We need a six-rotor FPV drone that can carry real weight over a short distance. Our crews will use it to take tools, batteries and sensors to people in the field, and we'd build about 500 a year. The crews run the machines themselves and pay for their repairs. After a rough landing they must be able to replace the landing gear on the spot by hand. The camera and video gear should also come off by hand, because we change it almost every year. Any motor should be replaceable with ordinary keys and no soldering.

It has to lift 5 kg, tied underneath with our 20 mm cargo straps. With that load it should stay up for at least four minutes on our standard pack, which has six cells, 22.2 V, 6.5 Ah, an XT60 plug and weighs 1 kg. Without the pack the drone may weigh 1.7 kg at most. It travels with its propellers on, in a box that is 610 mm square and 155 mm high inside. The pack and the video antenna come off for that.

The pilot needs a view ahead at least 70 degrees wide with no propellers in it. The camera gets set on the ground, anywhere from level to 35 degrees up. Our video antennas screw onto an SMA socket, and the control link runs on 915 MHz and 2.4 GHz. They fly in dry weather, often in dust, and stand in full sun at up to 35 °C.

## Design

**What 5 kg asks of six rotors**

I set the empty craft at 1.3 kg. Adding up the pieces points nearer 1.45 kg, so I work the loads at 1.5 kg. With a 1 kg pack and 5 kg of load that is 7.5 kg, or 74 N, and each rotor hovers at 12.3 N.

Full thrust is 22 N a rotor, 132 N in all, which is 1.8 times the weight. That is 132 / 7.5 = 17.6 N for each kilogram on board, so the load then pulls with 88 N. Without a load it is 132 / 2.5 = 53 N a kilogram, and the 1 kg pack presses down with 53 N. For landing I take the whole 74 N on one leg, or on the middle of one skid.

**Six discs in a 610 mm box, with a clear view**

I choose 8 inch (203 mm) propellers. At the same thrust, 7 inch ones would need about 14 % more power.

Two rows of three with 5 mm between the discs measure 2 x 208 + 203 = 619 mm, which is too long. A regular hexagon can be turned to fit, but it puts two discs 5 mm apart right in front of the camera.

So the motors stand in two rows 350 mm apart, at 175 mm pitch. The outline is 553 mm square, and 147 mm stays open between the rows. From the lens the free view is about 86 degrees.

Neighbouring discs now overlap by 28 mm. The middle motors therefore stand on risers 19 mm high, which leaves about 16 mm between the blades at rest. Three rotors turn each way, so their torques cancel.

**Motor torque and current**

Each propeller sits directly on a 2807 outrunner, with two 4 x 9 x 4 bearings in the motor. The motor gives 0.28 N m at 38 A for 22 N of thrust. Hovering with the full load takes 0.28 x 12.3 / 22 = 0.157 N m, against 0.16 N m rated. That leaves 2 % on an estimated weight, so continuous hovering isn't shown. The windings' temperature after a full flight at 35 °C must be tested, and a larger motor chosen if they overheat.

I estimate 80 A from the pack, so 6.5 Ah lasts 4.9 minutes to empty, or 4.1 minutes on 85 % of the charge. The XT60 inlet is rated for 60 A continuous. I stand it in open air and limit the total to 180 A. After 10 s over 100 A the flight controller warns the pilot. The inlet still runs above its rating with the full load. It could melt in flight and drop the craft, so inlet and packs need XT90 plugs, rated 90 A. A panel XT90 is too wide for the 28 mm between the camera's cheeks, so a plain one must be soldered on above the roof and clamped in the bracket. The model that follows has neither this plug nor the folding legs, the breaking neck and the thumb screws that I call for below. All four must be settled before its release.

**One frame or bolted arms**

Bolted arms would let a crew replace one arm. Each root joint would have to hold 22 N x 148 mm = 3.3 N m on a middle arm, and there would be six such joints to work loose. I choose a one-piece frame, and accept that a broken arm costs the whole frame.

It is moulded in PA6-GF30. At 500 a year a mould is justified, and it allows a 2.6 mm skin with thin ribs beneath. The walls and ribs draw from below with 1 degree of draft.

- The corner arms are 17 mm wide with a keel down to 17 mm.
- The middle arms taper from 32 to 27 mm and have two keels, 16 mm deep at the root.
- The corner arms pass 14 mm beside the motor axes, so thrust twists each with 22 x 14 = 0.31 N m. A strut from each corner pad to the middle arm holds the other side.

I expect a corner pad to lift about 3.5 mm at full thrust when the nylon is moist. That has to be measured.

**Landing gear that comes off by hand**

Each skid is one piece with two legs. Its tenons push into sockets under the corner motors, and each is held by an M4 wing screw. The two skids are identical.

They are also PA6-GF30, cored from the outer side to 2.4 mm walls. With 74 N in the middle of the 350 mm span, the runner sees 74 x 350 / 4 = 6.5 N m. It leans by 19 degrees and so bends sideways too, which makes just under 40 MPa at its worst corner. That is for the weight at rest; the shock of touchdown must still be worked out from the sink rate. The sockets are moulded too, and one shape serves all four corners.

**Carrying the load**

The carrier is a flat tray that slides onto rails on the belly pan from behind and latches. Two straps pass through it and hold the load beneath. At 88 N each rail takes 44 N on a ledge 1.9 mm wide and 96 mm long, which is 0.24 MPa.

The tray's underside is only 42 mm above the floor. Legs 18 mm longer would just fit the box, but taller loads would still need a launch stand, so I keep the legs short. But a taller load would tip it on landing, blades turning, so it needs legs that fold for the box, sized to the tallest load. Until their hinge and lock are worked out, landing with such a load is missed.

**Electronics that the crew can unplug**

The belly pan holds one board with six 55 A speed controllers and a socket for each motor. A 30 mm fan draws about 1 litre a second past them. That air warms by 20 W / 1.2 W/K = 17 K.

The flight controller sits on silicone grommets on the centre body, with the radio card behind it. A 160 mm dipole, half a wave at 915 MHz, is tied to a saddle behind the rear brace.

Camera, video transmitter and SMA socket ride on a top module. Eight keys slide under the edges of the centre body and one latch holds them. The battery inlet has its own bracket on the craft, so the module needs only its video plug pulled. The pack rests on two rubber pads on the module and comes off first.

**Printed modules**

The modules change often and have undercuts for keys and latches, so they are printed and need no new tools. All of them are ASA. Dark PETG may soften in the sun, and the carrier could then drop its load.

**Cables**

Three 18 AWG wires run from each motor to a keyed MR60 plug. On the corner arms they are tied along the inner edge. On the middle arms they run down round the rear edge, are tied there once and pass beneath the strut. A 6 x 7.4 mm slot through the arm would be a shorter way, but the plug measures 20.5 x 8.2 mm and would have to be soldered on after threading. Two 10 AWG leads join the inlet to the board.

**Assembly and service**

1. Inserts, centre body, risers and motors go on the frame, then the leg sockets.
2. The radio aerial's lead goes up through the spine while that is still open below.
3. The belly pan follows, with the inlet passed up on its leads, and then the inlet bracket.
4. Motor plugs, flight controller, top module, skids, load carrier and propellers finish the craft.

A corner motor's screws lie above its leg socket, so skid and socket come off first.

**Check against the brief**

- 5 kg of load: thrust is met at (180 / 80)^(2/3) = 1.7 times the weight within the 180 A limit. Throttled back to 100 A after 10 s, about (100 / 80)^(2/3) = 1.16 times would remain. That hardly stops a loaded descent, so the craft only warns the pilot. Its motors, plug and leads must still be tested for more than 10 s above 100 A. The inlet's continuous rating is missed, at 80 A against 60 A. Landing with a load too tall for the short legs is missed too, until the folding ones are worked out.
- Four minutes: 4.1 estimated, to be tested.
- 1.7 kg without pack: met by estimate, at 1.3 to 1.5 kg. The XT90 plug and the folding legs aren't in this sum and also shorten the flight, so the first craft must be weighed with them.
- Box: met, at 553 x 553 x 137 mm with the short legs. The folding ones must still be checked in it.
- View of 70 degrees: the space free of propellers is enough, with about 86 level and 83 at full tilt. The lens's own angle is to be tested.
- Camera from level to 35 degrees: met, with 0 to 40.
- Landing gear by hand: met for the skids, with two wing screws each. Missed for a broken socket, which needs a 2 mm key. The leg needs a neck that breaks before the socket, sized by test.
- Camera and video gear by hand: met for the whole module, with one latch and one plug. Missed for the camera or transmitter alone, whose M2 screws need a 1.5 mm key. They need thumb screws, unless the buyer agrees to change whole modules.
- Motors without soldering: met at all six, with a 2 mm key, an 8 mm spanner and a cutter for the cable ties. I have the spares delivered with their plugs on, and with new cable ties.
- 20 mm straps and SMA: met, with 22 mm slots for straps up to 1.7 mm thick, and a 1/4-36 SMA socket.
- XT60: met in the model, but missed with the XT90 plugs, which need the buyer's consent.
- Control link on both bands: to be tested for range.
- Dust and sun at 35 °C: to be tested. The motors and the cooling path are open.
- 500 a year: the moulds suit it, but nine printed pieces a craft make 4,500 prints a year, whose machine hours must be worked out. Not costed.

Other trade-offs remain. The speed controllers and the inlet's leads are soldered to the board, so a fault there means a bench repair or a new board. The motor supply has no fuse, because a blown one would drop the craft. A short there can start a fire, so this stays open: whether the craft could still land with a fuse blown at one speed controller must be worked out. The chin under the camera hangs on two narrow strips of roof each side, 4.7 mm together, with its tip resting on the front brace. The frame is limber in twist, so flight control must be tuned on real frames.

design.py (build123d, millimetres) builds the pieces and their assembly, and ends with product, the parts list, where each made piece names the folder of its shop programs. Its other words: bodies: what moves as one, the first standing still; joins: how the copies of a body hold; joints: a tree, each at 0 in the pose drawn; holds_by: the pair that keeps a setting, or hand, or load; stops: copies that meet at the end of a range; cables: drawn only; order: each copy with the way it comes from, and how far; show: about six seconds of the product at work; in_place: wound, tied or threaded where it sits; carries: the load of its use; yearly: how many are made in a year; spec: the ratings, loads, sizes and flows of such a product; drives: what moves each axis; tools: tool points with their payload; balances: it walks, flies, swims or balances. Part 1 of 3:

FILE: design.py
"""Six-rotor FPV drone: one-piece truss frame and two skids in glass-filled nylon, with a printed slide-on top module and payload bay."""
import math

from build123d import *


# ---- Rotor pattern and levels
SPAN = 175  # centre to each row of motors, and motor to motor along a row
DECK_Z = 83  # the frame's level top above the floor
FRAME_T = 10  # arms, struts and braces
SPINE_T = 16
ROOF_T = 4  # the centre body over the spine
UNDER_Z, SPINE_Z, ROOF_Z = DECK_Z - FRAME_T, DECK_Z - SPINE_T, DECK_Z + ROOF_T
DRAFT = 1  # of the mouldings
FIT = 0.2  # printed and moulded fits, a side
LEAD_IN = 0.5
M2_CLEAR, M25_CLEAR, M3_CLEAR, M3_COARSE = 2.3, 2.9, 3.4, 3.6
INSERT_D, INSERT_L, INSERT_HOLE = 4, 4, 5.5  # M3 heat-set insert and the depth of its hole
GROOVE_W, GROOVE_DEEP = 1.2, 0.6  # relief lines in the top of arms, struts and front brace
WASHER_T, WASHER_POCKET, LARGE_WASHER_T = 0.5, 6.6, 0.8  # M3: ISO 7092 and the pocket round it, ISO 7093

# ---- Motor: 2807 outrunner, four M3 on a 19 mm circle
MOTOR_R = 9.5
MOTOR_TURN = 80  # of a corner motor's leads from X, which sets its screws between those of the leg socket
MOTOR_FOOT_T = 4
BELL_D, BELL_WALL = 32.5, 0.7
BELL_Z, BELL_SHOULDER, PROP_SEAT = 4.5, 15.5, 20
STATOR_D, STATOR_Z, STATOR_H = 28, 6.5, 7
AIR_GAP = 0.25
TUBE_D, TUBE_H = 11, 15
BEARING_BORE, BEARING_D, BEARING_W = 4, 9, 4  # 684ZZ
BEARING_ZS = (2.5, TUBE_H - BEARING_W)
SHAFT_D, SHAFT_TOP = 5, 35
SHAFT_COLLAR, SHAFT_COLLAR_T = 7, 1.2  # the nut draws it up against the bell
SHAFT_RELIEF = 8
LEAD_R, LEAD_Z = 16, 2  # where the phase leads leave the base
PHASE_D = 1.8  # 18 AWG silicone

# ---- Propeller 8 x 4.5 inch, three blades
HUB_D, HUB_T = 13.5, 7
# radius, leading edge, trailing edge, height of the leading edge, blade angle, thickness
BLADE = [(5, 4, -3.5, 5.5, 28, 3.4), (12, 7, -6.5, 7, 30, 2.8), (22, 10.5, -11, 8.5, 28, 2.2), (35, 12, -11.5, 9, 24, 1.9),
         (50, 12, -9, 8.5, 19, 1.6), (70, 10.5, -6, 8, 15, 1.3), (88, 7, -4, 7.5, 12, 1), (97, 4.5, -3.5, 7, 10, 0.8), (101.5, 1.5, -3.5, 6.5, 9, 0.6)]
NUT_FLANGE, NUT_AF, NUT_H = 11, 8, 6.5

# ---- Frame: a skin on top, cored out from below between side walls, keels and cross ribs
SKIN, SIDE_W, KEEL_W, RIB_W = 2.6, 2.3, 2.6, 1.8
CELL_R, FLOOR_R = 1.2, 0.8  # in a cell's corners, and round its floor
CELL_Z = -18  # the level at which the cells have these sizes
PAD_FLOOR = 4  # under a corner motor
SPINE_W, SPINE_L, SPINE_RIB_X = 54, 180, 11
SPINE_END = [(24.7, 78.5), (22.5, 81), (16, 81), (14, 83), (14, 87.7)]  # the last cell, round the pan bolts' blocks
BOSS_D, BOSS_H = 8, 8  # round an insert
PAN_BOLT, PAN_BOLT_SINK, PAN_BOLT_SEAT, PAN_BOLT_PLAY = (18, 85), 0.5, 7.6, 0.8  # the rear holes are slots
PEGS_Y, PEG_D, PEG_L, PEG_PLAY = (-30, 66), 4, 2.4, 1  # locate the centre body; the rear hole is a slot

# ---- Corner arm: s runs along it from the motor axis, n across it, away from the middle arms
ARM_ANGLE, ARM_W, ARM_OFFSET = 40, 17, 14
ARM_IN, ARM_OUT = ARM_OFFSET - ARM_W / 2, ARM_OFFSET + ARM_W / 2
PAD_R = 18
ARM_NECK = [(-65, ARM_IN), (-35, 2), (0, 2)]  # the inner edge widens toward the pad
ARM_KNEE_S, ARM_KNEE_R, ARM_FLARE_R = -8, 20, 22
ARM_KEEL = [(5, FRAME_T), (1.8, 17)]  # half width and depth
ARM_DEPTHS = [(-186, SPINE_T - 1), (-176, 17), (-80, 17), (-14, FRAME_T)]  # s and depth: 22 N lift a corner motor by about 3.5
ARM_RIBS, ARM_RIB_S, ARM_RIB_PITCH, ARM_RIB_SLANT = 6, (-166, -154), 24.5, 4  # the first on the inner and on the outer side of the keel
ARM_LAST_CELLS = ([(-12.5, 12.7), (-17, 4.3)], [(-10, 15.3), (-2, 17.5), (-9.5, 20.2)])  # their ends at the pad
TIES_FRONT, TIES_REAR = (-132, -83), (-151, -102)
TIE_W, TIE_T, TIE_WEB = 2.5, 1, 3
CHEVRONS, CHEVRON_S, CHEVRON_PITCH = 13, -161, 10.5

# ---- Middle arm and riser
MID_ROOT_W, MID_TIP_W, MID_TIP_R, MID_FLARE_R = 32, 27, 6, 6
MID_KEEL_Y = 5.5  # two keels
MID_KEEL = [(10, FRAME_T), (7.4, SPINE_T)]  # half width and depth
MID_DEPTHS = [(25.5, SPINE_T), (70, SPINE_T), (130, FRAME_T)]  # x and depth
MID_RIBS_X = (54, 82, 98, 124)
MID_PAD_CELL = [(4.2, 4.2), (11.2, 4.2), (11.2, 8.5), (8.5, 11.2), (4.2, 11.2)]
MID_TIE_X = 119  # holds the motor's leads to the rear edge, outside the strut
MID_LINES, MID_LINE_X, MID_LINE_PITCH = 11, 43, 11.3
RISER_H = 19
RISER_TOP, RISER_SCREW_R, RISER_SPIGOT, RISER_HOLE = 4, 9, 2, 7  # short screws hold the motor on the riser, and others the riser on the arm

# ---- Struts and braces: they run into the arms at full depth
STRUT_ANGLE, STRUT_OFFSET = 60, 6.5
STRUT_S, STRUT_W = (-194, -4), (15.5, 13)  # at the middle arm and at the motor
STRUT_BLEND_R, CROTCH_R = 14, 1.5  # toward the body, and in the sharp forks
STRUT_RIBS, STRUT_RIB_S, STRUT_RIB_PITCH, STRUT_RIB_SLANT = 7, -160, 20, 4.5  # a zigzag
STRUT_LINES = [[(-176, 8), (-181, -2), (-151, 9)], [(-149, -9), (-104, 4), (-97, 4), (-97, 8)], [(-104, -8), (-76, 2), (-76, 8)], [(-76, 2), (-70, -2), (-54, -2), (-54, 8)], [(-34, -8), (-36, 8)]]
BRACE_W, GUSSET_R = 4, 4
BRACE_LINES_X = (20, 34, 48, 72, 84, 96)
FRONT_BRACE = [(0, 143), (62, 162), (130, 162)]  # x, and distance ahead of the centre
NOSE = [(0, 127), (3, 127), (3, 132), (5, 138), (12, 145), (0, 143)]  # the gusset at its apex, on whose tip the chin rests
REAR_BRACE = [(0, 109), (108, 143)]
REAR_RAIL_X = 29
NOSE_CELL = [(0, 142.8), (10.5, 146), (3.2, 139.2), (1.3, 133.5), (1.3, 129)]
GUSSET_CELLS = ([(117.3, 156), (115.5, 162), (125, 162)], [(89.7, 137), (91.3, 133.6), (101, 140.6)])  # where the front and the rear brace run into their arms
AERIAL_Y, AERIAL_L, AERIAL_D, AERIAL_HUB = 118, 160, 2.4, (16, 5, 6)  # half a wave at 915 MHz, swept to lie behind the rear brace
AERIAL_Z = UNDER_Z + AERIAL_HUB[2] / 2
AERIAL_TIE_X = 5.5

# ---- Skids and their sockets
SKID_T, SKID_H, SKID_DROP, SKID_LEAN, SKID_EDGE = 12, 13, 51, 19, 1.2
SKID_WALL, SKID_RIBS, SKID_RIB_PITCH = 2.4, 12, 26  # cored out from the outer side
LEDGE_X, LEDGE_TOP, LEDGE_W = (-163, -10), -36.5, 14  # along one half; it stands out from the middle of the runner
LEDGE_H, LEDGE_BRACKET = 10.5, 7  # the runner's ribs rise under it as brackets
SKID_GUSSET = [(-4.5, -25), (-9, -39), (-32, -39)]
TENON_W, TENON_TOP, TENON_NECK = 9.6, 6, 13
LEG_OUTER = [(6, -21), (-3, -45), (-8, -SKID_DROP)]
LEG_INNER = [(-10, SKID_H - SKID_DROP), (-TENON_W / 2, -21)]
LEG_CELL = [(-2.4, -5), (2.4, -5), (2.4, -13), (3.5, -20.7), (-3, -38), (-7.5, -38), (-2.4, -21.4)]
SKID_FOOT = SKID_T / 2 - SKID_EDGE  # from the middle of the runner to the edge that it stands on
PIVOT_Z = (SKID_DROP - SKID_FOOT * math.tan(math.radians(DRAFT))) * math.cos(math.radians(SKID_LEAN)) + SKID_FOOT * math.sin(math.radians(SKID_LEAN))
COLLAR_D, COLLAR_H, COLLAR_SEAT, COLLAR_SCREW_R, COLLAR_POCKET = 34, 11, 4, 13.5, 6.2
COLLAR_SPIGOT, COLLAR_SPIGOT_H, COLLAR_WALL = 5.4, 1.2, 2.5  # round each screw, into the pad
CLEVIS, CHEEK_BOSS = 20, (14, 1)  # the lug, and the boss on each of its cheeks
WINDOW_REACH, WINDOW_LAND, SHUT_OFF = 8.4, 1, 3  # the way over the mortise's outer wall: down the leg, at its foot, and its slope
M4_CLEAR, INSERT_M4 = 4.5, (5, 5)  # the insert's diameter and length
WING_SHANK, WING_BOSS, WING_BOSS_H, WING_NECK = 20, 18, 3.5, (12, 7, 13)  # the neck's two diameters and its height
WING_LOBE, WING_T, WING_W, WING_L = 10.5, 8.5, 20, 16

# ---- Centre body
BODY_W, BODY_FRONT, BODY_REAR = 46, -92, 98
CHIN, CHIN_T = [(29, BODY_FRONT), (29, -111), (22, -120), (8, -130)], 11  # its depth under the frame's top
CHIN_WINDOW, CHIN_LIP = (29, -120.5, -98), 4.5  # the camera's heel swings into it
CHIN_POCKET = [(17.5, -95), (26, -95), (26, -110), (20.5, -117), (17.5, -117)]
STACK_Y, STACK_WINDOW = 34, (16, 5.5)  # the stack lead's socket on the interconnect board, and its way through the roof
GATE_POCKET = (9, 1)  # under the roof, over the scar of the frame's sprue
COAX_HOLE, COAX_HOLE_D = (15, 76), 4.5

# ---- Belly pan, its fan and the payload bay
PAN_W, PAN_L, PAN_R = 52, SPINE_L, 4
PAN_H, PAN_FLOOR, PAN_WALL, PAN_END, PAN_POST = 21, 1.2, 3, 2, 9
PAN_Z = SPINE_Z - PAN_H
VENT_W, VENT_H, PLUG_ROOM = 5, 11, 0.4
FAN_S, FAN_T, FAN_P, FAN_HOLE, FAN_BORE, FAN_HUB, FAN_ARM, FAN_WIRE = 30, 10, 24, 3.2, 27.6, 16, 1.8, 1  # 3010 axial fan
FAN_Y, FAN_Z, FAN_BOSS, FAN_PILOT = 91, 63.5, 8, 2.3  # its seat on the pan's tail
FAN_SCREWS = [Pos(side * FAN_P / 2, FAN_Y, FAN_Z - FAN_P / 2) * Rot(X=-90) for side in (-1, 1)]
RAIL_Z, RAIL_DEEP, RAIL_TIP = PAN_Z + 2.6, 2.2, 2  # the ledge that the bay hangs on
TAPER_L, MOUTH_DOWN, MOUTH_UP, RIB_NOSE = 8, 1.6, 2.2, 0.7  # lead-in of rails, ribs and floor
BAY_L, BAY_Z, BAY_WALL, BAY_GAP = 104, 42, 3, 0.3  # a flat carrier: the load is strapped beneath it
BAY_WINDOW = (46, 32)
STRAP_SLOT, STRAP_PITCH, STRAP_T = (4, 22), (42, 60), 1.7  # two 20 mm cargo straps
TOOTH, TOOTH_Y, TOOTH_Z, TAB_END = 1.4, (76, 82), (56, 60), 98  # the bay's latch, which opens with 6 N at its tab

# ---- Interconnect board: u runs across it toward a channel's socket
PDB_W, PDB_L, PDB_TAB_W, PDB_TAB_L, PDB_T, PDB_LEDGE = 44, 160, 26, 7, 2, 1
PDB_Z = PAN_Z + 5.6
PDB_TOP = PDB_Z + PDB_T
PDB_SCREWS = [(17.5, -75), (-17.5, -32), (17.5, -8), (-17.5, 75)]
CHANNEL_ROWS, CHANNEL_SHIFT = (-63, 4, 45), 19  # the left sockets' y; the right ones stand behind them
CHANNELS = [(side, y + (side > 0) * CHANNEL_SHIFT) for y in CHANNEL_ROWS for side in (-1, 1)]
ESC_U, ESC_SIZE, ESC_FIN = -8.5, (26, 14, 11), 7
ESC_PINS = [(-10.5, 4, 1.6), (-10.5, -4, 1.6), (-6.5, 1.5, 0.7), (-6.5, -1.5, 0.7), (10.5, 5, 1.6), (10.5, 0, 1.6), (10.5, -5, 1.6)]
MR60_W, MR60_H, MR60_L, MR60_PITCH, MR60_PIN, MR60_TAIL, MR60_MATE, MR60_PLUG = 20.5, 8.2, 13, 6, 2.4, 15.5, 7, 11  # Amass MR60PW
MR60_LEG_BACK, MR60_LEG_PITCH, MR60_LEG = 3, 21.8, 0.9  # its two anchor legs
FAN_SOCKET_Y = 75.5
PIN_PLAY, PLUG_GRIP = 0.3, 0.02  # a lead in its hole; a plug over its socket's mouth

# ---- Battery inlet: its bracket stands on the roof, between the top shell's cheeks, so that the top module comes off without it
XT60_W, XT60_T, XT60_PITCH, XT60_PIN, XT60_SCREWS, XT60_EARS = 15.4, 8.2, 7.2, 3.5, 20.5, 27  # Amass XT60E-M
XT60_H, XT60_MATE, XT60_EAR_T, INLET_TAIL = 16, 7, 3.5, 12
PANEL_Y, PANEL_Z, PANEL_TILT, PANEL_ENDS, PANEL_T = -88, 112, 35, (-7.5, 4.6), 2.4
PANEL = Pos(0, PANEL_Y, PANEL_Z) * Rot(X=PANEL_TILT)
BRACKET_W, BRACKET_BACK = XT60_EARS, 4  # its back runs down behind the inlet, along the plug's push
BRACKET_LIP, BRACKET_R = (2.5, 1.2), 0.8  # the panel thickens above the screws' heads: from where, and by how much
BRACKET_FOOT, BRACKET_TENON = (32, 7, 4), (10, 3, 1.6)  # width, length behind the bolts and thickness; the tenon drops into the roof
POWER_D, POWER_BEND, POWER_PITCH, POWER_PAD_Y, POWER_HOLE = 5.5, 17, 11, -79, 4.2  # 10 AWG silicone, soldered through the interconnect board
POWER_FROM = (PANEL * Pos(0, 0, -PANEL_T - INLET_TAIL)).position
POWER_Y = POWER_FROM.Y + POWER_BEND * (1 - math.cos(math.radians(PANEL_TILT)))
POWER_TO_Z = POWER_FROM.Z - POWER_BEND * math.sin(math.radians(PANEL_TILT))
POWER_WINDOW, POWER_WINDOW_Y = (28.5, 10), -77.5  # passes the inlet on its leads
SPINE_WINDOW_R, ROOF_WINDOW_R = 2, 4.5  # its corners; the chin hangs on the roof beside them

# ---- Flight controller and radio card
FC_Y, FC_SIZE, FC_HOLES, BOARD_T, GROMMET_HOLE = 32, 40, 30.5, 1.6, 4  # 30.5 mm stack pattern
FC_Z = ROOF_Z + 4
FC_TOP = FC_Z + BOARD_T
GROMMET_D, GROMMET_H = 6, 8.5
FC_VIDEO, FC_STACK = (-16.5, 2), -8
CARD_W, CARD_L, CARD_GAP, CARD_SCREW = 26, 29, 0.4, 24
CARD_Y = FC_Y + FC_SIZE / 2 + CARD_GAP
CARD_UFL = (8.5, 22)
HEADER_PINS, HEADER_PITCH, HEADER_H, HEADER_SOCKET_L, HEADER_L = 10, 1.27, 2.2, 4.4, 2.5
SH_T, SH_H, SH_PLUG = 2.9, 4.25, 2  # JST SH, 1 mm pitch
STACK_PINS, VIDEO_PINS, FAN_PINS = 12, 6, 2
FC_SCREWS = [(x * FC_HOLES / 2, FC_Y + y * FC_HOLES / 2) for y in (-1, 1) for x in (-1, 1)] + [(0, CARD_Y + CARD_SCREW)]

# ---- Top module
WALL_T, TOP_Z, SHELL_REAR = 3.6, 112, 107
WALL_X = BODY_W / 2 + FIT
SHELL_Z, SILL_Z = DECK_Z + FIT, ROOF_Z + FIT  # its undersides, over the arms and over the roof
SLIDE = 6.5  # it is set on so far forward and pushed back
KEYS_Y, KEY_L, KEY_W, KEY_H = (-39, -22, 29, 46), 6, 2.6, 1.8  # rigid keys, which slide under the roof's edge
SHELL_PAD, SHELL_PAD_Y, SHELL_PAD_GAP = (40, 12, 4), -28, 2.8  # foam, which keeps the keys pressed up
WALL_STEP = BODY_FRONT + SLIDE + FIT
WALL = [(WALL_STEP, SHELL_Z), (SHELL_REAR, SHELL_Z), (SHELL_REAR, 85), (101, 89), (84, 89), (34, TOP_Z), (-50, TOP_Z), (-104, 94), (-118, 94), (-118, SILL_Z), (WALL_STEP, SILL_Z)]
WALL_WINDOWS, WALL_WINDOW = (-36, -12, 12), (20, 11)
USB_WINDOW, USB_Z = (13, 7.6), FC_TOP + 1.6
BEAMS_Y, BEAM_W, BEAM_H, BEAM_L = (-35.5, 21), 16, 6, 59
BATTERY_PAD = (44, 12, 2)
LATCH_Y, GRIP_Y = (-44, -76), 48  # root and free end of the latch in the left wall; the grips to push by
LATCH_H, LATCH_T, LATCH_SLIT, BARB, BARB_L = 6.8, 3, 1, 1.2, 8
CATCH_PLAY = 0.4  # between a barb or tooth and what it catches on
CAM_Y, CAM_Z, CAM_TILT = -116, 102.5, 40
CAM_W, CAM_FRONT, CAM_REAR, BEZEL, BEZEL_HOLE = 28, -15, 13.5, (34, 35, 5), 22
CORE_W, CORE_L, LENS_D, LENS_L = 21, 19, 17, 10.5  # 21 mm camera core
CAM_LOCK, STOP_PLAY, LOCK_WASHER_T = 7, 0.1, 0.3  # lock screw behind the pivot, in a curved slot
SLEEVE_D, SLEEVE_L, SLEEVE_HOLE = 3, 7, 3.3  # the pivot screws seat on sleeves, which turn in the cheeks
CHEEK_T, CHEEK_R = 3, 11
CHEEK_X = CAM_W / 2 + FIT
CHEEK_HOLE, CHEEK_SLOT = (-98, 100), (8.5, 4.5)  # passes the camera's plug
CHEEK_END = (-81.5, 116.5)
CHEEK_TIE_Y, CHEEK_TIE = -91.5, 6  # a square bar under the inlet, which passes before the bracket once the module is slid forward
SHOULDER_Y = (-44, -76)  # the walls draw in to the cheeks between these
SHOULDER_FRONT = [(-86, 114.5), (-102, 94.6)]  # and their front falls to the walls' tips
VTX_Y, VTX_SIZE, VTX_H, VTX_HOLES, VTX_Z, TRAY_T = -7, 36, 11, 20, 94, 2
SILL_Y, SILL_T = 88.5, 2
MAST_Y, MAST_LEAN, MAST_T, MAST_H, MAST_W, MAST_TOP_W, MAST_SLOT, MAST_BAR = 89, 25, 10, 28.5, 43, 30, 11, 5
MAST = Pos(0, MAST_Y, SILL_Z + SILL_T) * Rot(X=-MAST_LEAN)
MAST_SCREW_X, MAST_SCREW_Z, LUG_W, LUG_FOOT, LUG_T = 12.5, 11.5, 10, 15, 6
MAST_SCREWS = [Pos(side * MAST_SCREW_X, MAST_T, MAST_SCREW_Z) * Rot(X=-90) for side in (-1, 1)]
SMA_D, SMA_HOLE, SMA_AF = 6.35, 6.6, 8  # SMA bulkhead socket, 1/4-36
SMA_WALL = 2.5  # its hexagon is keyed in a slot so far under the top, which leaves 6 of thread for the antenna
SHRINK_L, LOOM_L = 12, 12  # heat-shrink sleeves on the socket's lead and on the camera's leads
CORD_D, CORD_X = 3, -9
HOOK_AT, HOOK_ANGLE = (11, 21.5), -35
HOOK_D, HOOK_NECK, HOOK_COLLAR, HOOK_CONE = 9, 5, 4, 10

BASE = (Align.CENTER, Align.CENTER, Align.MIN)
HANG = (Align.CENTER, Align.CENTER, Align.MAX)
QUADRANTS = [(-1, -1), (1, -1), (-1, 1), (1, 1)]


def sin(degrees):
    return math.sin(math.radians(degrees))


def cos(degrees):
    return math.cos(math.radians(degrees))


def along(s, n, angle=ARM_ANGLE):
    """A point s along and n across a direction in plan."""
    return (s * cos(angle) - n * sin(angle), s * sin(angle) + n * cos(angle))


def on_arm(s, n=ARM_OFFSET):
    """A point of the rear right arm, from the centre of the craft."""
    x, y = along(s, n)
    return (SPAN + x, SPAN + y)


def arm_edge_y(x, n):
    """Where the rear right arm's line n crosses x."""
    return SPAN + (x - SPAN) * sin(ARM_ANGLE) / cos(ARM_ANGLE) + n / cos(ARM_ANGLE)


def both_sides(points):
    return [*points, *[(-x, y) for x, y in reversed(points) if x]]


def four(point):
    return [(sx * point[0], sy * point[1]) for sx, sy in QUADRANTS]


def shape(points):
    """The corners of a polygon, put in anticlockwise order."""
    area = sum(a[0] * b[1] - a[1] * b[0] for a, b in zip(points, [*points[1:], points[0]]))
    return points if area > 0 else points[::-1]


def band(points, width):
    """The outline of a strip of one width along a polyline, with mitred corners."""
    ways = [(Vector(*b) - Vector(*a)).normalized() for a, b in zip(points, points[1:])]
    left, right = [], []
    for point, before, after in zip(points, [ways[0], *ways], [*ways, ways[-1]]):
        way = (before + after).normalized()
        side = Vector(-way.Y, way.X) * (width / 2 / way.dot(after))
        left.append((point[0] + side.X, point[1] + side.Y))
        right.append((point[0] - side.X, point[1] - side.Y))
    return right + left[::-1]


def under(x, y, z=0):
    """A face that looks down, for holes and screws from below."""
    return Pos(x, y, z) * Rot(X=180)


def facing(side, x, y, z):
    """A face that looks along +X (side 1) or -X (side -1)."""
    return Pos(side * x, y, z) * Rot(Y=side * 90)


def upright(builder):
    """The faces of a moulding that run along its pull, and so take draft."""
    return builder.faces().filter_by(lambda face: abs(face.normal_at().Z) < 0.5)


def on_strut(s, n):
    """A point of the rear right strut, from the centre of the craft; n runs toward the body."""
    x, y = along(s, n - STRUT_OFFSET, STRUT_ANGLE)
    return (SPAN + x, SPAN + y)


def strut_half(s):
    return (STRUT_W[0] + (STRUT_W[1] - STRUT_W[0]) * (s - STRUT_S[0]) / (STRUT_S[1] - STRUT_S[0])) / 2


def middle_half(x):
    return (MID_ROOT_W + (MID_TIP_W - MID_ROOT_W) * (x - SPINE_W / 2) / (SPAN - MID_TIP_W / 2 - SPINE_W / 2)) / 2


def on_line(a, b, x):
    """The point at x of the line through a and b."""
    return (x, a[1] + (b[1] - a[1]) * (x - a[0]) / (b[0] - a[0]))


def ahead(points):
    return [(x, -y) for x, y in points]


BODY_SCREWS = four((SPINE_RIB_X, arm_edge_y(SPINE_RIB_X, ARM_OFFSET)))
BRACKET_BOLTS, BRACKET_Y = BODY_SCREWS[:2], BODY_SCREWS[0][1]  # the front two also hold the inlet's bracket
AERIAL_SWEEP = math.degrees(math.atan2(REAR_BRACE[1][1] - REAR_BRACE[0][1], REAR_BRACE[1][0]))


# ---------------------------------------------------------------- frame

def spine_outline():
    """The rear right quarter of the spine."""
    edge = SPINE_W / 2
    corner = arm_edge_y(edge, ARM_OUT)
    return [(0, 0), (edge, 0), (edge, corner), (BODY_W / 2, corner + edge - BODY_W / 2), (BODY_W / 2, SPINE_L / 2), (0, SPINE_L / 2)]


def frame_plan():
    """The top of the frame: arms, struts and braces, blended where they meet."""
    edge, tip, knee = SPINE_W / 2, MID_TIP_W / 2, (ARM_KNEE_S, ARM_OUT)
    touch = math.degrees(math.atan2(knee[1], knee[0]) - math.acos(PAD_R / math.hypot(*knee)))
    root = [(edge, arm_edge_y(edge, n)) for n in (ARM_OUT, ARM_IN)]
    with BuildSketch() as plan:
        Polygon(*shape(spine_outline()), align=None)
        Polygon(*shape([*root, *[on_arm(*p) for p in ARM_NECK], on_arm(*along(PAD_R, 0, touch)), on_arm(*knee)]), align=None)
        with Locations((SPAN, SPAN)):
            Circle(PAD_R)
        Polygon(*shape([(edge, 0), (SPAN + tip, 0), (SPAN + tip, tip), (SPAN - tip, tip), (edge, MID_ROOT_W / 2)]), align=None)
        Polygon(*shape([on_strut(s, side * strut_half(s)) for side, ends in ((1, STRUT_S), (-1, STRUT_S[::-1])) for s in ends]), align=None)
        mirror(about=Plane.XZ)
        Polygon(*shape(ahead(band([(-FRONT_BRACE[1][0], FRONT_BRACE[1][1]), *FRONT_BRACE], BRACE_W))), align=None)
        Polygon(*shape(ahead(NOSE)), align=None)
        Polygon(*shape(band([(-REAR_BRACE[1][0], REAR_BRACE[1][1]), *REAR_BRACE], BRACE_W)), align=None)
        Polygon(*shape(band([(REAR_RAIL_X, root[0][1]), on_line(*REAR_BRACE, REAR_RAIL_X)], BRACE_W)), align=None)
        split(bisect_by=Plane.YZ)
        blends = [(root[1], ARM_FLARE_R), ((edge, MID_ROOT_W / 2), MID_FLARE_R), ((SPAN + tip, tip), MID_TIP_R), (on_arm(*knee), ARM_KNEE_R), (root[0], CROTCH_R),
                  (on_strut(STRUT_S[0] + 5, STRUT_W[0] / 2), STRUT_BLEND_R), (on_strut(STRUT_S[0] + 15, -STRUT_W[0] / 2), CROTCH_R),
                  (on_strut(-PAD_R, STRUT_W[1] / 2), CROTCH_R), (on_arm(-PAD_R, ARM_NECK[-1][1]), CROTCH_R), (on_strut(-PAD_R + 5, -STRUT_W[1] / 2), MID_FLARE_R)]
        forks = [((FRONT_BRACE[2][0] - 8, 2 - FRONT_BRACE[2][1]), GUSSET_R), (on_line(*REAR_BRACE, 90), CROTCH_R)]
        for point, radius in [((x, side * y), radius) for (x, y), radius in blends for side in (-1, 1)] + forks:
            fillet(plan.vertices().sort_by_distance(point)[0], radius)
    return plan.sketch


def keel(section, depths, place):
    """The V under an arm, along the X of its place: one section, cut to its depth along the arm."""
    (start, _), (end, _), top = depths[0], depths[-1], 1 - FRAME_T
    with BuildPart() as rib:
        with BuildSketch(Plane(place * Pos(start) * Plane.YZ.location)):
            Polygon(*shape(both_sides([(section[0][0], top), *[(half, -deep) for half, deep in section]])), align=None)
        extrude(amount=end - start)
        with BuildSketch(Plane(place * Plane.XZ.location)):
            Polygon(*shape([(start, top), *[(s, -deep) for s, deep in depths], (end, top)]), align=None)
        extrude(amount=MID_ROOT_W, both=True, mode=Mode.INTERSECT)
    return rib.part


def frame_cells():
    """The outlines of the cells under the right half of the frame."""
    keel, rib, wall, quarter = KEEL_W / 2, RIB_W / 2, SPINE_W / 2 - SIDE_W, []
    # corner arm: a row on each side of the keel, with ribs in a staggered herringbone
    for near, far, first, end in zip((ARM_OFFSET - keel, ARM_OFFSET + keel), (ARM_IN + SIDE_W, ARM_OUT - SIDE_W), ARM_RIB_S, ARM_LAST_CELLS):
        ribs = [first + k * ARM_RIB_PITCH for k in range(ARM_RIBS)]
        edge = lambda s: min(far, on_line(*ARM_NECK[:2], s)[1] + SIDE_W) if far < near else far
        across_row = lambda s: [on_arm(s, near), on_arm(s + ARM_RIB_SLANT, edge(s + ARM_RIB_SLANT))]
        starts = [[(SPINE_W / 2, arm_edge_y(SPINE_W / 2, n)) for n in (near, far)], *[across_row(s + rib * 1.4) for s in ribs]]
        ends = [*[across_row(s - rib * 1.4) for s in ribs], [on_arm(*p) for p in end]]
        quarter += [a[::-1] + b for a, b in zip(starts, ends)]
    # strut: one row, with ribs in a zigzag
    across_strut = lambda s, slant: [on_strut(s + side * slant, side * (strut_half(s) - SIDE_W)) for side in (-1, 1)]
    ribs = [(STRUT_RIB_S + k * STRUT_RIB_PITCH, STRUT_RIB_SLANT * (-1) ** k) for k in range(STRUT_RIBS)]
    starts = [across_strut(STRUT_S[0] + 12, -3.5), *[across_strut(s + rib * 1.4, slant) for s, slant in ribs]]
    ends = [*[across_strut(s - rib * 1.4, slant) for s, slant in ribs], across_strut(-PAD_R + 1.5, -1.5)]
    quarter += [a[::-1] + b for a, b in zip(starts, ends)]
    # middle arm: a row outside each keel, and one between them
    spans = list(zip([SPINE_W / 2, *[x + rib for x in MID_RIBS_X]], [*[x - rib for x in MID_RIBS_X], SPAN - MID_TIP_W / 2]))
    quarter += [[(a, MID_KEEL_Y + keel), (b, MID_KEEL_Y + keel), (b, middle_half(b) - SIDE_W), (a, middle_half(a) - SIDE_W)] for a, b in spans]
    quarter += [[(SPAN + side * x, y) for x, y in MID_PAD_CELL] for side in (-1, 1)]
    # spine: the corner arms' keels run on to its two ribs
    rib_in, rib_out, keel_in, keel_out = SPINE_RIB_X - keel, SPINE_RIB_X + keel, ARM_OFFSET - keel, ARM_OFFSET + keel
    quarter.append([(rib_out, MID_KEEL_Y + keel), (wall, MID_KEEL_Y + keel), (wall, arm_edge_y(wall, keel_in)), (rib_out, arm_edge_y(rib_out, keel_in))])
    between = [[(a, keel - MID_KEEL_Y), (b, keel - MID_KEEL_Y), (b, MID_KEEL_Y - keel), (a, MID_KEEL_Y - keel)] for a, b in [(rib_out, wall), *spans]]
    right = [*quarter, *[ahead(outline) for outline in quarter], *between, ahead(GUSSET_CELLS[0]), GUSSET_CELLS[1]]
    tie = BODY_SCREWS[-1][1]
    middle = [both_sides([(rib_in, MID_KEEL_Y + keel), (rib_in, tie - keel)]), both_sides([(SPINE_RIB_X - 0.5, tie + keel), (wall, arm_edge_y(wall, keel_out)), *SPINE_END])]
    return [*right, *middle, *[ahead(outline) for outline in middle], both_sides([(rib_in, keel - MID_KEEL_Y), (rib_in, MID_KEEL_Y - keel)]), ahead(both_sides(NOSE_CELL))]


def cell(outline, level, depth):
    """A drafted pocket with round corners, from the plane of its mouth along its normal."""
    with BuildPart() as pocket:
        with BuildSketch(level) as mouth:
            Polygon(*shape(outline), align=None)
            fillet(mouth.vertices(), CELL_R)
        extrude(amount=depth)
        draft(upright(pocket), level, DRAFT)
        fillet(pocket.faces().sort_by(Axis(level.origin, level.z_dir))[-1].edges(), FLOOR_R)
    return pocket.part


def lead_ways(corner):
    """Through spine and roof: for the battery inlet on its leads, the stack lead and the aerial's lead."""
    with BuildSketch() as ways:
        with Locations((0, POWER_WINDOW_Y)):
            RectangleRounded(*POWER_WINDOW, corner)
        with Locations((0, FC_Y + FC_STACK)):
            RectangleRounded(*STACK_WINDOW, 1)
        with Locations(COAX_HOLE):
            Circle(COAX_HOLE_D / 2)
    return ways.sketch


def frame_blank():
    """Hangs from its level top, about the centre of the craft. All of it draws from below."""
    plan, cells = frame_plan(), [cell(outline, Plane.XY.offset(CELL_Z), -CELL_Z - SKIN) for outline in frame_cells()]
    arm_keel, middle_keel = keel(ARM_KEEL, ARM_DEPTHS, Pos(*on_arm(0)) * Rot(Z=ARM_ANGLE)), keel(MID_KEEL, MID_DEPTHS, Pos())
    corners, quarter, ways = [(SPAN, side * SPAN) for side in (-1, 1)], spine_outline()[1:-1], lead_ways(SPINE_WINDOW_R)
    with BuildPart() as spine:
        with BuildSketch():
            Polygon(*shape(both_sides([*ahead(quarter[:0:-1]), *quarter[1:]])), align=None)
        extrude(amount=SPINE_T, dir=(0, 0, -1))
        draft(upright(spine), Plane.XY, -DRAFT)
        split(bisect_by=Plane.YZ)
    with BuildPart() as cup:  # under a corner motor, round the bosses for the leg socket's screws
        with BuildSketch(Plane.XY.offset(-FRAME_T)) as mouth:
            Circle(PAD_R - SKIN)
            with PolarLocations(COLLAR_SCREW_R, 4):
                Circle(BOSS_D / 2, mode=Mode.SUBTRACT)
            fillet(mouth.vertices(), CELL_R)
        extrude(amount=FRAME_T - PAD_FLOOR)
        draft(upright(cup), Plane.XY.offset(-FRAME_T), DRAFT)
        fillet(cup.faces().sort_by(Axis.Z)[-1].edges(), FLOOR_R - 0.1)
    with BuildPart() as frame:
        extrude(plan, amount=FRAME_T, dir=(0, 0, -1))
        draft(upright(frame).filter_by(lambda face: face.center().X > FIT), Plane.XY, -DRAFT)
        add([spine.part, middle_keel, arm_keel, mirror(arm_keel, Plane.XZ, mode=Mode.PRIVATE)])
        with Locations(*corners):
            add(cup.part, mode=Mode.SUBTRACT)
        with Locations(*corners, (SPAN, 0)):
            Hole(SHAFT_RELIEF / 2)
        for (x, y), side in zip(corners, (-1, 1)):
            with Locations((x, y)), PolarLocations(MOTOR_R, 4, side * MOTOR_TURN - 45):
                Hole(M3_CLEAR / 2)
            with Locations(under(x, y, -FRAME_T)), PolarLocations(COLLAR_SCREW_R, 4):
                CounterBoreHole(INSERT_D / 2, COLLAR_SPIGOT / 2 + FIT, COLLAR_SPIGOT_H + FIT, COLLAR_SPIGOT_H + FIT + INSERT_HOLE)
        with Locations((SPAN, 0)), PolarLocations(RISER_SCREW_R, 4):
            Hole(M3_CLEAR / 2)
        with BuildSketch():
            with Locations((MID_TIE_X, middle_half(MID_TIE_X) - TIE_WEB - 0.75 * TIE_T)):  # slot for the middle arm's cable tie
                Rectangle(TIE_W + 1, 1.5 * TIE_T)
            for side, ties in ((-1, TIES_FRONT), (1, TIES_REAR)):  # slots for the cable ties, beside the arm's inner wall
                for x, y in (on_arm(s, ARM_IN + TIE_WEB + 0.75 * TIE_T) for s in ties):
                    with Locations((x, side * y)):
                        Rectangle(TIE_W + 1, 1.5 * TIE_T, rotation=side * ARM_ANGLE)
        extrude(amount=-SKIN - 1, mode=Mode.SUBTRACT)
        with BuildSketch(Plane.XY.offset(-SPINE_T)):  # for the pan bolts
            with Locations((PAN_BOLT[0], -PAN_BOLT[1])):
                Circle(M3_COARSE / 2 + 0.2)
            with Locations(PAN_BOLT):
                SlotCenterToCenter(PAN_BOLT_PLAY, M3_COARSE + 0.4, rotation=90)
        extrude(amount=SPINE_T, taper=DRAFT / 2, mode=Mode.SUBTRACT)
        with BuildSketch():  # stalk and saddle for the radio aerial
            with Locations((0, AERIAL_Y)):
                Rectangle(*AERIAL_HUB[:2])
                Rectangle(BRACE_W, AERIAL_Y - REAR_BRACE[0][1], align=(Align.CENTER, Align.MAX))
        extrude(amount=FRAME_T - AERIAL_HUB[2], dir=(0, 0, -1), taper=DRAFT)
        with BuildSketch(Plane.XZ.offset(-SPINE_L / 2)):  # the rear wall is open to the fan
            Polygon(*shape(both_sides([(SPINE_END[-1][0] - 2.5, -SKIN), (SPINE_END[-1][0] - 2, CELL_Z)])), align=None)
        extrude(amount=2 * SIDE_W, both=True, mode=Mode.SUBTRACT)
        split(bisect_by=Plane.YZ)
        add(cells, mode=Mode.SUBTRACT)
        with Locations(*[(x, y, -1) for x, y in BODY_SCREWS[1::2]]):
            Cone(BOSS_D / 2, BOSS_D / 2 + 0.2, BOSS_H - 1, align=HANG)
        mirror(about=Plane.YZ)
        with BuildSketch():
            add(ways)
            with Locations((0, PEGS_Y[0])):
                Circle(PEG_D / 2 + FIT)
            with Locations((0, PEGS_Y[1])):
                SlotCenterToCenter(PEG_PLAY, PEG_D + 2 * FIT, rotation=90)
        extrude(amount=-SKIN, mode=Mode.SUBTRACT)
    return frame.part


def frame_marks():
    """What is sunk into the frame's top: relief lines, the holes for inserts and the pan bolts' seats."""
    lines = [[on_arm(*p) for p in ((-30, 1), (-22, 8), (-24, ARM_OUT + 1))], *[[on_strut(*p) for p in line] for line in STRUT_LINES]]
    for k in range(CHEVRONS):
        s, n = CHEVRON_S + k * CHEVRON_PITCH, ARM_IN + 5.5 + 0.7 * k
        lines.append([on_arm(s - min(7 + 3 * k, 36), ARM_IN - 1), on_arm(s, n), on_arm(s + 4 - 0.4 * k, ARM_OUT + 1)])
    lines += [ahead(line) for line in lines]
    for k in range(MID_LINES):
        x, reach = MID_LINE_X + k * MID_LINE_PITCH, 3 + k
        edge = middle_half(x) + 1
        lines.append([(x, -edge), (x, -reach), (x - 0.3 - 0.6 * k, 0), (x, reach), (x, edge)])
    for x in BRACE_LINES_X:
        y = min(FRONT_BRACE[-1][1], on_line(*FRONT_BRACE[:2], x)[1])
        lines.append(ahead([(x - BRACE_W, y - BRACE_W), (x + BRACE_W, y + BRACE_W)]))
    with BuildPart() as marks:
        with BuildSketch():
            for line in lines:
                Polygon(*shape(band(line, GROOVE_W)), align=None)
        extrude(amount=GROOVE_DEEP, dir=(0, 0, -1))
        with Locations(*BODY_SCREWS[1::2]):
            Cylinder(INSERT_D / 2, INSERT_HOLE, align=HANG)
            Cone(INSERT_D / 2, INSERT_D / 2 + 0.3, 0.3, align=HANG)
        with Locations(*four(PAN_BOLT)[1::2]):
            Cylinder(PAN_BOLT_SEAT / 2, PAN_BOLT_SINK, align=HANG)
        mirror(about=Plane.YZ)
    return marks.part


def make_frame():
    blank, marks = frame_blank(), frame_marks()
    with BuildPart() as frame:
        add(blank)
        add(marks, mode=Mode.SUBTRACT)
    return frame.part


def make_motor_riser():
    with BuildPart() as riser:
        with BuildSketch():
            RectangleRounded(MID_TIP_W, MID_TIP_W, MID_TIP_R)
        extrude(amount=RISER_H)
        Cylinder(SHAFT_RELIEF / 2 - FIT, RISER_SPIGOT, align=HANG)
        chamfer(riser.edges().group_by(Axis.Z)[0], LEAD_IN)
        with Locations((0, 0, RISER_H)):
            CounterSinkHole(SHAFT_RELIEF / 2, SHAFT_RELIEF / 2 + LEAD_IN, RISER_H - RISER_TOP, 90)
        with Locations(under(0, 0)):
            with PolarLocations(MOTOR_R, 4, 45):
                CounterBoreHole(M3_CLEAR / 2, WASHER_POCKET / 2, RISER_H - RISER_TOP)
            with PolarLocations(RISER_SCREW_R, 4):
                CounterSinkHole(INSERT_D / 2, INSERT_D / 2 + 0.3, RISER_HOLE, 90)
    return riser.part


def make_centre_body():
    """A roof that lies on the spine, with z = 0 on the frame's top, and the chin that hangs before it."""
    ways = lead_ways(ROOF_WINDOW_R)
    with BuildPart() as body:
        with BuildSketch(Plane.XY.offset(-CHIN_T)):
            Polygon(*shape(both_sides([(BODY_W / 2, BODY_REAR), (BODY_W / 2, BODY_FRONT), *CHIN])), align=None)
        extrude(amount=CHIN_T + ROOF_T)
        chamfer(body.faces().sort_by(Axis.Z)[-1].edges(), LEAD_IN)
        with BuildSketch():
            with Locations((0, BODY_FRONT)):
                Rectangle(2 * BODY_W, BODY_REAR - BODY_FRONT, align=(Align.CENTER, Align.MIN))
            for side in (-1, 1):
                Polygon(*shape([(side * x, y) for x, y in CHIN_POCKET]), align=None)
            with Locations((0, LEAD_IN - NOSE[1][1])):  # for the tip of the front brace's gusset
                Rectangle(2 * (NOSE[1][0] + LEAD_IN), 2 * ROOF_T, align=(Align.CENTER, Align.MAX))
        extrude(amount=-CHIN_T, mode=Mode.SUBTRACT)
        Cylinder(GATE_POCKET[0] / 2, GATE_POCKET[1], align=BASE, mode=Mode.SUBTRACT)
        with Locations(*[(0, y) for y in PEGS_Y]):
            Cylinder(PEG_D / 2, PEG_L - LEAD_IN, align=HANG)
            with Locations((0, 0, LEAD_IN - PEG_L)):
                Cone(PEG_D / 2 - LEAD_IN, PEG_D / 2, LEAD_IN, align=HANG)
        with BuildSketch(Plane.XY.offset(-CHIN_T)):  # ways for the leads and the camera's heel, and room for the pan bolts' heads
            add(ways)
            with Locations((0, (CHIN_WINDOW[1] + CHIN_WINDOW[2]) / 2)):
                Rectangle(CHIN_WINDOW[0], CHIN_WINDOW[2] - CHIN_WINDOW[1])
            with Locations(*four(PAN_BOLT)[:2]):
                Circle(WASHER_POCKET / 2)
            with Locations(*four((PAN_BOLT[0] + ROOF_T, PAN_BOLT[1]))[2:]):
                SlotCenterToCenter(2 * ROOF_T, PAN_BOLT_SEAT)
            with Locations((0, BRACKET_Y)):  # takes the tenon of the inlet's bracket
                Rectangle(BRACKET_TENON[0] + 2 * FIT, BRACKET_TENON[1] + 2 * FIT)
        extrude(amount=CHIN_T + ROOF_T, mode=Mode.SUBTRACT)
        with BuildSketch(Plane.YZ):  # lets the heel of a tilted camera slide forward
            Polygon((CHIN_WINDOW[1], ROOF_T), (CHIN_WINDOW[1] - SLIDE, ROOF_T), (CHIN_WINDOW[1], ROOF_T - SLIDE), align=None)
        extrude(amount=CHIN_WINDOW[0] / 2, both=True, mode=Mode.SUBTRACT)
        with BuildSketch(Plane.XZ.offset(-CHIN_WINDOW[1])):  # blunts the ends of the lip before it
            for x in (-CHIN_WINDOW[0] / 2, CHIN_WINDOW[0] / 2):
                Polygon(*shape([(x, ROOF_T), (x - math.copysign(CHIN_LIP, x), ROOF_T), (x, ROOF_T - CHIN_LIP)]), align=None)
        extrude(amount=2 * SLIDE, mode=Mode.SUBTRACT)
        with Locations(*[(*p, ROOF_T) for p in BODY_SCREWS]):
            Hole(M3_COARSE / 2)
        with Locations(*[(*p, ROOF_T) for p in FC_SCREWS]):
            CounterSinkHole(INSERT_D / 2, INSERT_D / 2 + 0.3, counter_sink_angle=90)
        back, lip = WALL_X - KEY_W - FIT, SHELL_Z + KEY_H - DECK_Z
        for y in KEYS_Y:  # the top module's keys drop in at the front of these slots and slide back under the lip
            for length, top in ((KEY_L + 2 * FIT, ROOF_T), (KEY_L + 2 * FIT + SLIDE, lip)):
                with Locations((0, y - SLIDE - KEY_L / 2 - FIT)), GridLocations(2 * back + ROOF_T, 1, 2, 1):
                    Box(ROOF_T, length, top, align=(Align.CENTER, Align.MIN, Align.MIN), mode=Mode.SUBTRACT)
        with Locations((-BODY_W / 2, LATCH_Y[1] + BARB_L / 2)):  # notch for its latch
            Box(2 * (BARB + FIT), BARB_L + 2 * CATCH_PLAY, ROOF_T, align=BASE, mode=Mode.SUBTRACT)
    return body.part


# ---------------------------------------------------------------- landing gear

def on_leg(across_leg, up):
    """A point of a right-hand socket in x and z, from the wing screw across and up the leaning leg."""
    x, z = along(across_leg, up, -SKID_LEAN)
    return (x, PIVOT_Z - UNDER_Z + z)


def socket_slot(outline, width, level, angle):
    """Between the lug's cheeks: so wide on this level, and drafted from there."""
    with BuildPart() as slot:
        with BuildSketch(Plane.XZ):
            Polygon(*shape(outline), align=None)
        extrude(amount=width / 2, both=True)
        draft(slot.faces().filter_by(Plane.XZ), Plane.XY.offset(level), angle)
    return slot.part


def socket_mortise():
    """It draws downward, all but its outer wall."""
    half = (SKID_T + FIT) / 2
    outline = [on_leg(-half, TENON_TOP), on_leg(half, TENON_TOP), on_leg(half, -CLEVIS), on_leg(-half, -CLEVIS)]
    return socket_slot(outline, TENON_W + FIT, outline[0][1], 0.6 * DRAFT)


def socket_window():
    """Opens the mortise's floor over its outer wall, so that this draws upward."""
    head, foot = (on_leg((SKID_T + FIT) / 2, up) for up in (TENON_TOP, -WINDOW_REACH))
    toe = foot[0] - WINDOW_LAND
    outline = [(head[0] - head[1] * sin(DRAFT), 0), head, foot, (toe, foot[1]), (toe + foot[1] * sin(SHUT_OFF), 0)]
    return socket_slot(outline, TENON_W + 4 * FIT, foot[1], -0.6 * DRAFT)


def socket_hollow():
    """What the collar's top is cored out by: a well over the mortise, four lobes between the screws, and the screws' holes."""
    well, lobe = CLEVIS - 2 * COLLAR_WALL, COLLAR_POCKET / 2 + COLLAR_WALL
    with BuildPart() as hollow:
        with BuildSketch() as mouth:
            Circle(COLLAR_D / 2 - COLLAR_WALL)
            for turn in (0, 90):
                Rectangle(COLLAR_D, 2 * lobe, rotation=turn, mode=Mode.SUBTRACT)
            Rectangle(well, well)
            fillet(mouth.vertices(), 0.8)
        extrude(amount=COLLAR_H - COLLAR_WALL, dir=(0, 0, -1), taper=DRAFT)
        with BuildSketch():
            RectangleRounded(well - 1, well - 1, 2)
        extrude(amount=COLLAR_H + 2.5, dir=(0, 0, -1), taper=DRAFT)
        with PolarLocations(COLLAR_SCREW_R, 4):
            Cylinder(M3_CLEAR / 2, 2 * COLLAR_SEAT)
    return hollow.part


def make_leg_socket():
    """Hangs under a right-hand motor; the mortise leans in toward -X."""
    pivot, cheek = PIVOT_Z - UNDER_Z, CLEVIS / 2 - CHEEK_BOSS[1]
    cuts = [socket_mortise(), socket_window(), socket_hollow()]
    with BuildPart() as socket:
        with BuildSketch():
            Circle(COLLAR_D / 2)
        extrude(amount=COLLAR_H, dir=(0, 0, -1), taper=DRAFT)
        chamfer(socket.edges().filter_by(GeomType.CIRCLE).sort_by(Axis.Z)[0], 1)
        with BuildSketch(Plane.XZ):
            with BuildLine():
                heel = CenterArc((0, pivot), CLEVIS / 2, 180 + DRAFT, 180 - 2 * DRAFT)
                root = CLEVIS / 2 - (pivot + COLLAR_SEAT) * math.tan(math.radians(DRAFT))
                Polyline(heel @ 1, (root, -COLLAR_SEAT), (-root, -COLLAR_SEAT), heel @ 0)
            make_face()
        extrude(amount=cheek, both=True)
        draft(socket.faces().filter_by(Plane.XZ), Plane.XY.offset(pivot), -DRAFT)
        with BuildSketch(Plane.XY.offset(-COLLAR_H)):  # the screw heads' pockets open through the rim
            with PolarLocations(COLLAR_SCREW_R + 3, 4):
                SlotCenterToCenter(6, COLLAR_POCKET + FIT)
        extrude(amount=COLLAR_H - COLLAR_SEAT, taper=DRAFT, mode=Mode.SUBTRACT)
        with PolarLocations(COLLAR_SCREW_R, 4):
            Cone(COLLAR_SPIGOT / 2, COLLAR_SPIGOT / 2 - FIT, COLLAR_SPIGOT_H, align=BASE)
        cheeks = [Pos(0, -side * CLEVIS / 2, pivot) * Rot(X=side * 90) for side in (-1, 1)]
        with Locations(*cheeks):
            Cone(CHEEK_BOSS[0] / 2 + 2 * CHEEK_BOSS[1], CHEEK_BOSS[0] / 2, 2 * CHEEK_BOSS[1], align=HANG)
        add(cuts, mode=Mode.SUBTRACT)
        with Locations(*cheeks):  # takes the M4 insert from either side
            CounterSinkHole(INSERT_M4[0] / 2, INSERT_M4[0] / 2 + 0.3, CLEVIS / 2, 90)
    return socket.part


def skid_hollow():
    """The pockets in a skid's outer side: a row along the runner, and one in each leg."""
    low, high = SKID_WALL - SKID_DROP, SKID_H - SKID_DROP - SKID_WALL
    ribs = [(k - (SKID_RIBS - 1) / 2) * SKID_RIB_PITCH for k in range(SKID_RIBS)]
    heel, ankle = SPAN + LEG_OUTER[-1][0] - 1, SPAN + LEG_OUTER[-2][0] - 1.8
    starts = [[(-heel, low), (-ankle, high)], *[[(x + RIB_W / 2, low), (x + RIB_W / 2, high)] for x in ribs]]
    ends = [*[[(x - RIB_W / 2, low), (x - RIB_W / 2, high)] for x in ribs], [(heel, low), (ankle, high)]]
    outlines = [a[::-1] + b for a, b in zip(starts, ends)] + [[(side * (SPAN + x), y) for x, y in LEG_CELL] for side in (-1, 1)]
    return [cell(ahead(outline), Plane(under(0, 0, LEDGE_W)), LEDGE_W + SKID_T / 2 - SKID_WALL) for outline in outlines]

def make_skid():
    """Lies on its side, midway between the wing screws' holes: X along it, Y up the legs and Z outward. The two are alike, so the ledge is at the left one's rear and the right one's front."""
    w, hollow = TENON_W / 2, skid_hollow()
    leg = [(SPAN + x, y) for x, y in (*LEG_INNER, (-w, TENON_TOP), (w, TENON_TOP), (w, -TENON_NECK), *LEG_OUTER)]
    start, end = LEDGE_X
    with BuildPart() as skid:
        with BuildSketch():
            Polygon(*shape(both_sides(leg)), align=None)
        extrude(amount=SKID_T / 2)
        draft(upright(skid), Plane.XY, DRAFT)
        chamfer(skid.faces().sort_by(Axis.Z)[-1].edges(), SKID_EDGE)
        mirror(about=Plane.XY)
        with BuildSketch():  # the ledge
            with Locations((end, LEDGE_TOP)):
                Rectangle(end - start, LEDGE_H, align=(Align.MAX, Align.MAX))
        extrude(amount=LEDGE_W, taper=DRAFT)
        chamfer(skid.faces().sort_by(Axis.Z)[-1].edges().sort_by(Axis.Y)[0], LEDGE_BRACKET)
        with BuildSketch():
            for side in (-1, 1):
                Polygon(*shape([(side * (SPAN + x), y) for x, y in SKID_GUSSET]), align=None)
        extrude(amount=SKID_WALL)
        add(hollow, mode=Mode.SUBTRACT)
        with Locations(*[facing(side, SPAN + w, 0, 0) for side in (-1, 1)]):
            CounterSinkHole(M4_CLEAR / 2, M4_CLEAR / 2 + LEAD_IN, TENON_W + 1, 90)
    return skid.part


# ---------------------------------------------------------------- belly pan and bay

def rail_profile(side, play, down=0, up=0):
    """The pan's groove, or with play the bay's rib: a level ledge under a 45 degree roof. Down and up widen it."""
    tip, root, low, top = PAN_W / 2 - RAIL_DEEP + play, PAN_W / 2 + BAY_GAP, RAIL_Z - down, RAIL_Z + RAIL_TIP - play / 3 + up
    return shape([(side * u, z) for u, z in ((tip, low), (tip, top), (root, top + root - tip), (root, low))])


def across(y, level):
    """A section of the craft at y, in a piece that stands on this level."""
    return Plane((0, y, -level), x_dir=(1, 0, 0), z_dir=(0, -1, 0))


def make_belly_pan():
    shelf, board = PDB_Z - PAN_Z, PDB_TOP - PAN_Z
    with BuildPart() as pan:
        with BuildSketch():
            RectangleRounded(PAN_W, PAN_L, PAN_R)
            with Locations((0, FAN_Y)):
                Rectangle(FAN_S, FAN_BOSS, align=(Align.CENTER, Align.MAX))
        extrude(amount=PAN_H)
        chamfer(pan.faces().sort_by(Axis.Z)[0].edges(), LEAD_IN)
        for z, width in ((PAN_FLOOR, PDB_W - 2 * PDB_LEDGE), (shelf, PAN_W - 2 * PAN_WALL)):  # the board lies on the step between the two
            with BuildSketch(Plane.XY.offset(z)):
                Rectangle(width, PAN_L - 2 * PAN_END)
                with Locations(*four((PAN_BOLT[0] + PAN_POST / 2, PAN_BOLT[1] + PAN_POST / 2))):  # corner posts
                    RectangleRounded(2 * PAN_POST, 2 * PAN_POST, 2, mode=Mode.SUBTRACT)
                with Locations((0, FAN_Y)):
                    Rectangle(FAN_S, 2 * FAN_BOSS, mode=Mode.SUBTRACT)
            extrude(amount=PAN_H, mode=Mode.SUBTRACT)
        with BuildSketch(Plane.XY.offset(PAN_FLOOR)):
            with Locations(*PDB_SCREWS):
                Circle(4)
        extrude(amount=shelf - PAN_FLOOR)
        with Locations(*[(*p, shelf) for p in PDB_SCREWS]):
            CounterSinkHole(INSERT_D / 2, INSERT_D / 2 + 0.3, INSERT_L + 0.6, 90)
        with Locations(*[(*p, PAN_H) for p in four(PAN_BOLT)]):
            CounterSinkHole(INSERT_D / 2, INSERT_D / 2 + 0.3, INSERT_HOLE, 90)
        with Locations(*[(side * PAN_W / 2, y, board + MR60_H / 2) for side, y in CHANNELS]):  # windows for the motor plugs
            Box(2 * PAN_WALL + 1, MR60_W + 2 * PLUG_ROOM, MR60_H + 2 * PLUG_ROOM, mode=Mode.SUBTRACT)
        with Locations((0, -PAN_L / 2, board)), GridLocations(VENT_W + 2, 1, 4, 1):  # air inlet
            Box(VENT_W, 2 * PAN_END + 1, VENT_H, align=BASE, mode=Mode.SUBTRACT)
        with Locations(Pos(0, FAN_Y, FAN_Z - PAN_Z) * Rot(X=-90)):  # air outlet
            Hole(FAN_BORE / 2, FAN_BOSS)
        with Locations(*[Pos(Z=-PAN_Z) * place for place in FAN_SCREWS]):
            Hole(FAN_PILOT / 2, FAN_BOSS - 1)
        for side in (-1, 1):  # rails, blind at the front and flared at the tail
            with BuildSketch(across(-BAY_L / 2, PAN_Z)):
                Polygon(*rail_profile(side, 0), align=None)
            extrude(amount=TAPER_L - (BAY_L + PAN_L) / 2, mode=Mode.SUBTRACT)
            for y, flare in ((PAN_L / 2 - TAPER_L, (0, 0)), (PAN_L / 2, (MOUTH_DOWN, MOUTH_UP))):
                with BuildSketch(across(y, PAN_Z)):
                    Polygon(*rail_profile(side, 0, *flare), align=None)
            loft(ruled=True, mode=Mode.SUBTRACT)
        with Locations((-PAN_W / 2, sum(TOOTH_Y) / 2, sum(TOOTH_Z) / 2 - PAN_Z)):  # the bay's tooth drops in here
            Box(2 * (TOOTH + FIT), TOOTH_Y[1] - TOOTH_Y[0] + 2 * CATCH_PLAY, TOOTH_Z[1] - TOOTH_Z[0] + 2 * CATCH_PLAY, mode=Mode.SUBTRACT)
    return pan.part


def make_payload_bay():
    inner, front, rear = PAN_W / 2 + BAY_GAP, -BAY_L / 2, BAY_L / 2
    floor, height = PAN_Z - BAY_GAP - BAY_Z, RAIL_Z + RAIL_TIP + RAIL_DEEP + FIT - BAY_Z
    low, top = (z - BAY_Z for z in TOOTH_Z)
    with BuildPart() as bay:
        Box(2 * (inner + BAY_WALL), BAY_L, height, align=BASE)
        with BuildSketch(Plane.YZ):  # the floor's nose is a ramp under the pan's tail
            Polygon((front, floor - MOUTH_UP), (front + TAPER_L, floor), (rear, floor), (rear, height), (front, height), align=None)
        extrude(amount=inner, both=True, mode=Mode.SUBTRACT)
        for side in (-1, 1):  # ribs with tapered noses
            with BuildSketch(across(rear, BAY_Z)):
                Polygon(*rail_profile(side, BAY_GAP), align=None)
            extrude(amount=BAY_L - TAPER_L)
            for y, taper in ((front + TAPER_L, 0), (front, -RIB_NOSE)):
                with BuildSketch(across(y, BAY_Z)):
                    Polygon(*rail_profile(side, BAY_GAP, taper, taper), align=None)
            loft(ruled=True)
        with BuildSketch(Plane.YZ.offset(-inner)):  # the left wall runs on as the latch; its tab stands behind the pan
            Polygon((rear, 0), (TAB_END, 0), (TAB_END, top), (TOOTH_Y[0], top), (TOOTH_Y[0] - top + height, height), (rear, height), align=None)
        extrude(amount=-BAY_WALL)
        with BuildSketch(Plane.XY.offset(low)):  # the tooth: a ramp ahead, square behind
            tip = TOOTH - PAN_W / 2
            Polygon((-inner, TOOTH_Y[0]), (tip, TOOTH_Y[1] - 2), (tip, TOOTH_Y[1]), (-inner, TOOTH_Y[1]), align=None)
        extrude(amount=top - low)
        with GridLocations(*STRAP_PITCH, 2, 2):
            Box(*STRAP_SLOT, floor, align=BASE, mode=Mode.SUBTRACT)
        with Locations((0, 0, floor)), GridLocations(1, STRAP_PITCH[1], 1, 2):  # the straps lie in channels, clear of the pan
            Box(STRAP_PITCH[0], STRAP_SLOT[1], STRAP_T, align=HANG, mode=Mode.SUBTRACT)
        with BuildSketch():  # window between the straps
            RectangleRounded(*BAY_WINDOW, 5)
        extrude(amount=floor, mode=Mode.SUBTRACT)
    return bay.part


# ---------------------------------------------------------------- top module

def xt60_plan(width, thick):
    """The keyed section of an XT60: two corners are cut off."""
    w, t = width / 2, thick / 2
    return [(-w, -t), (w - 0.6 * t, -t), (w, -0.4 * t), (w, 0.4 * t), (w - 0.6 * t, t), (-w, t)]
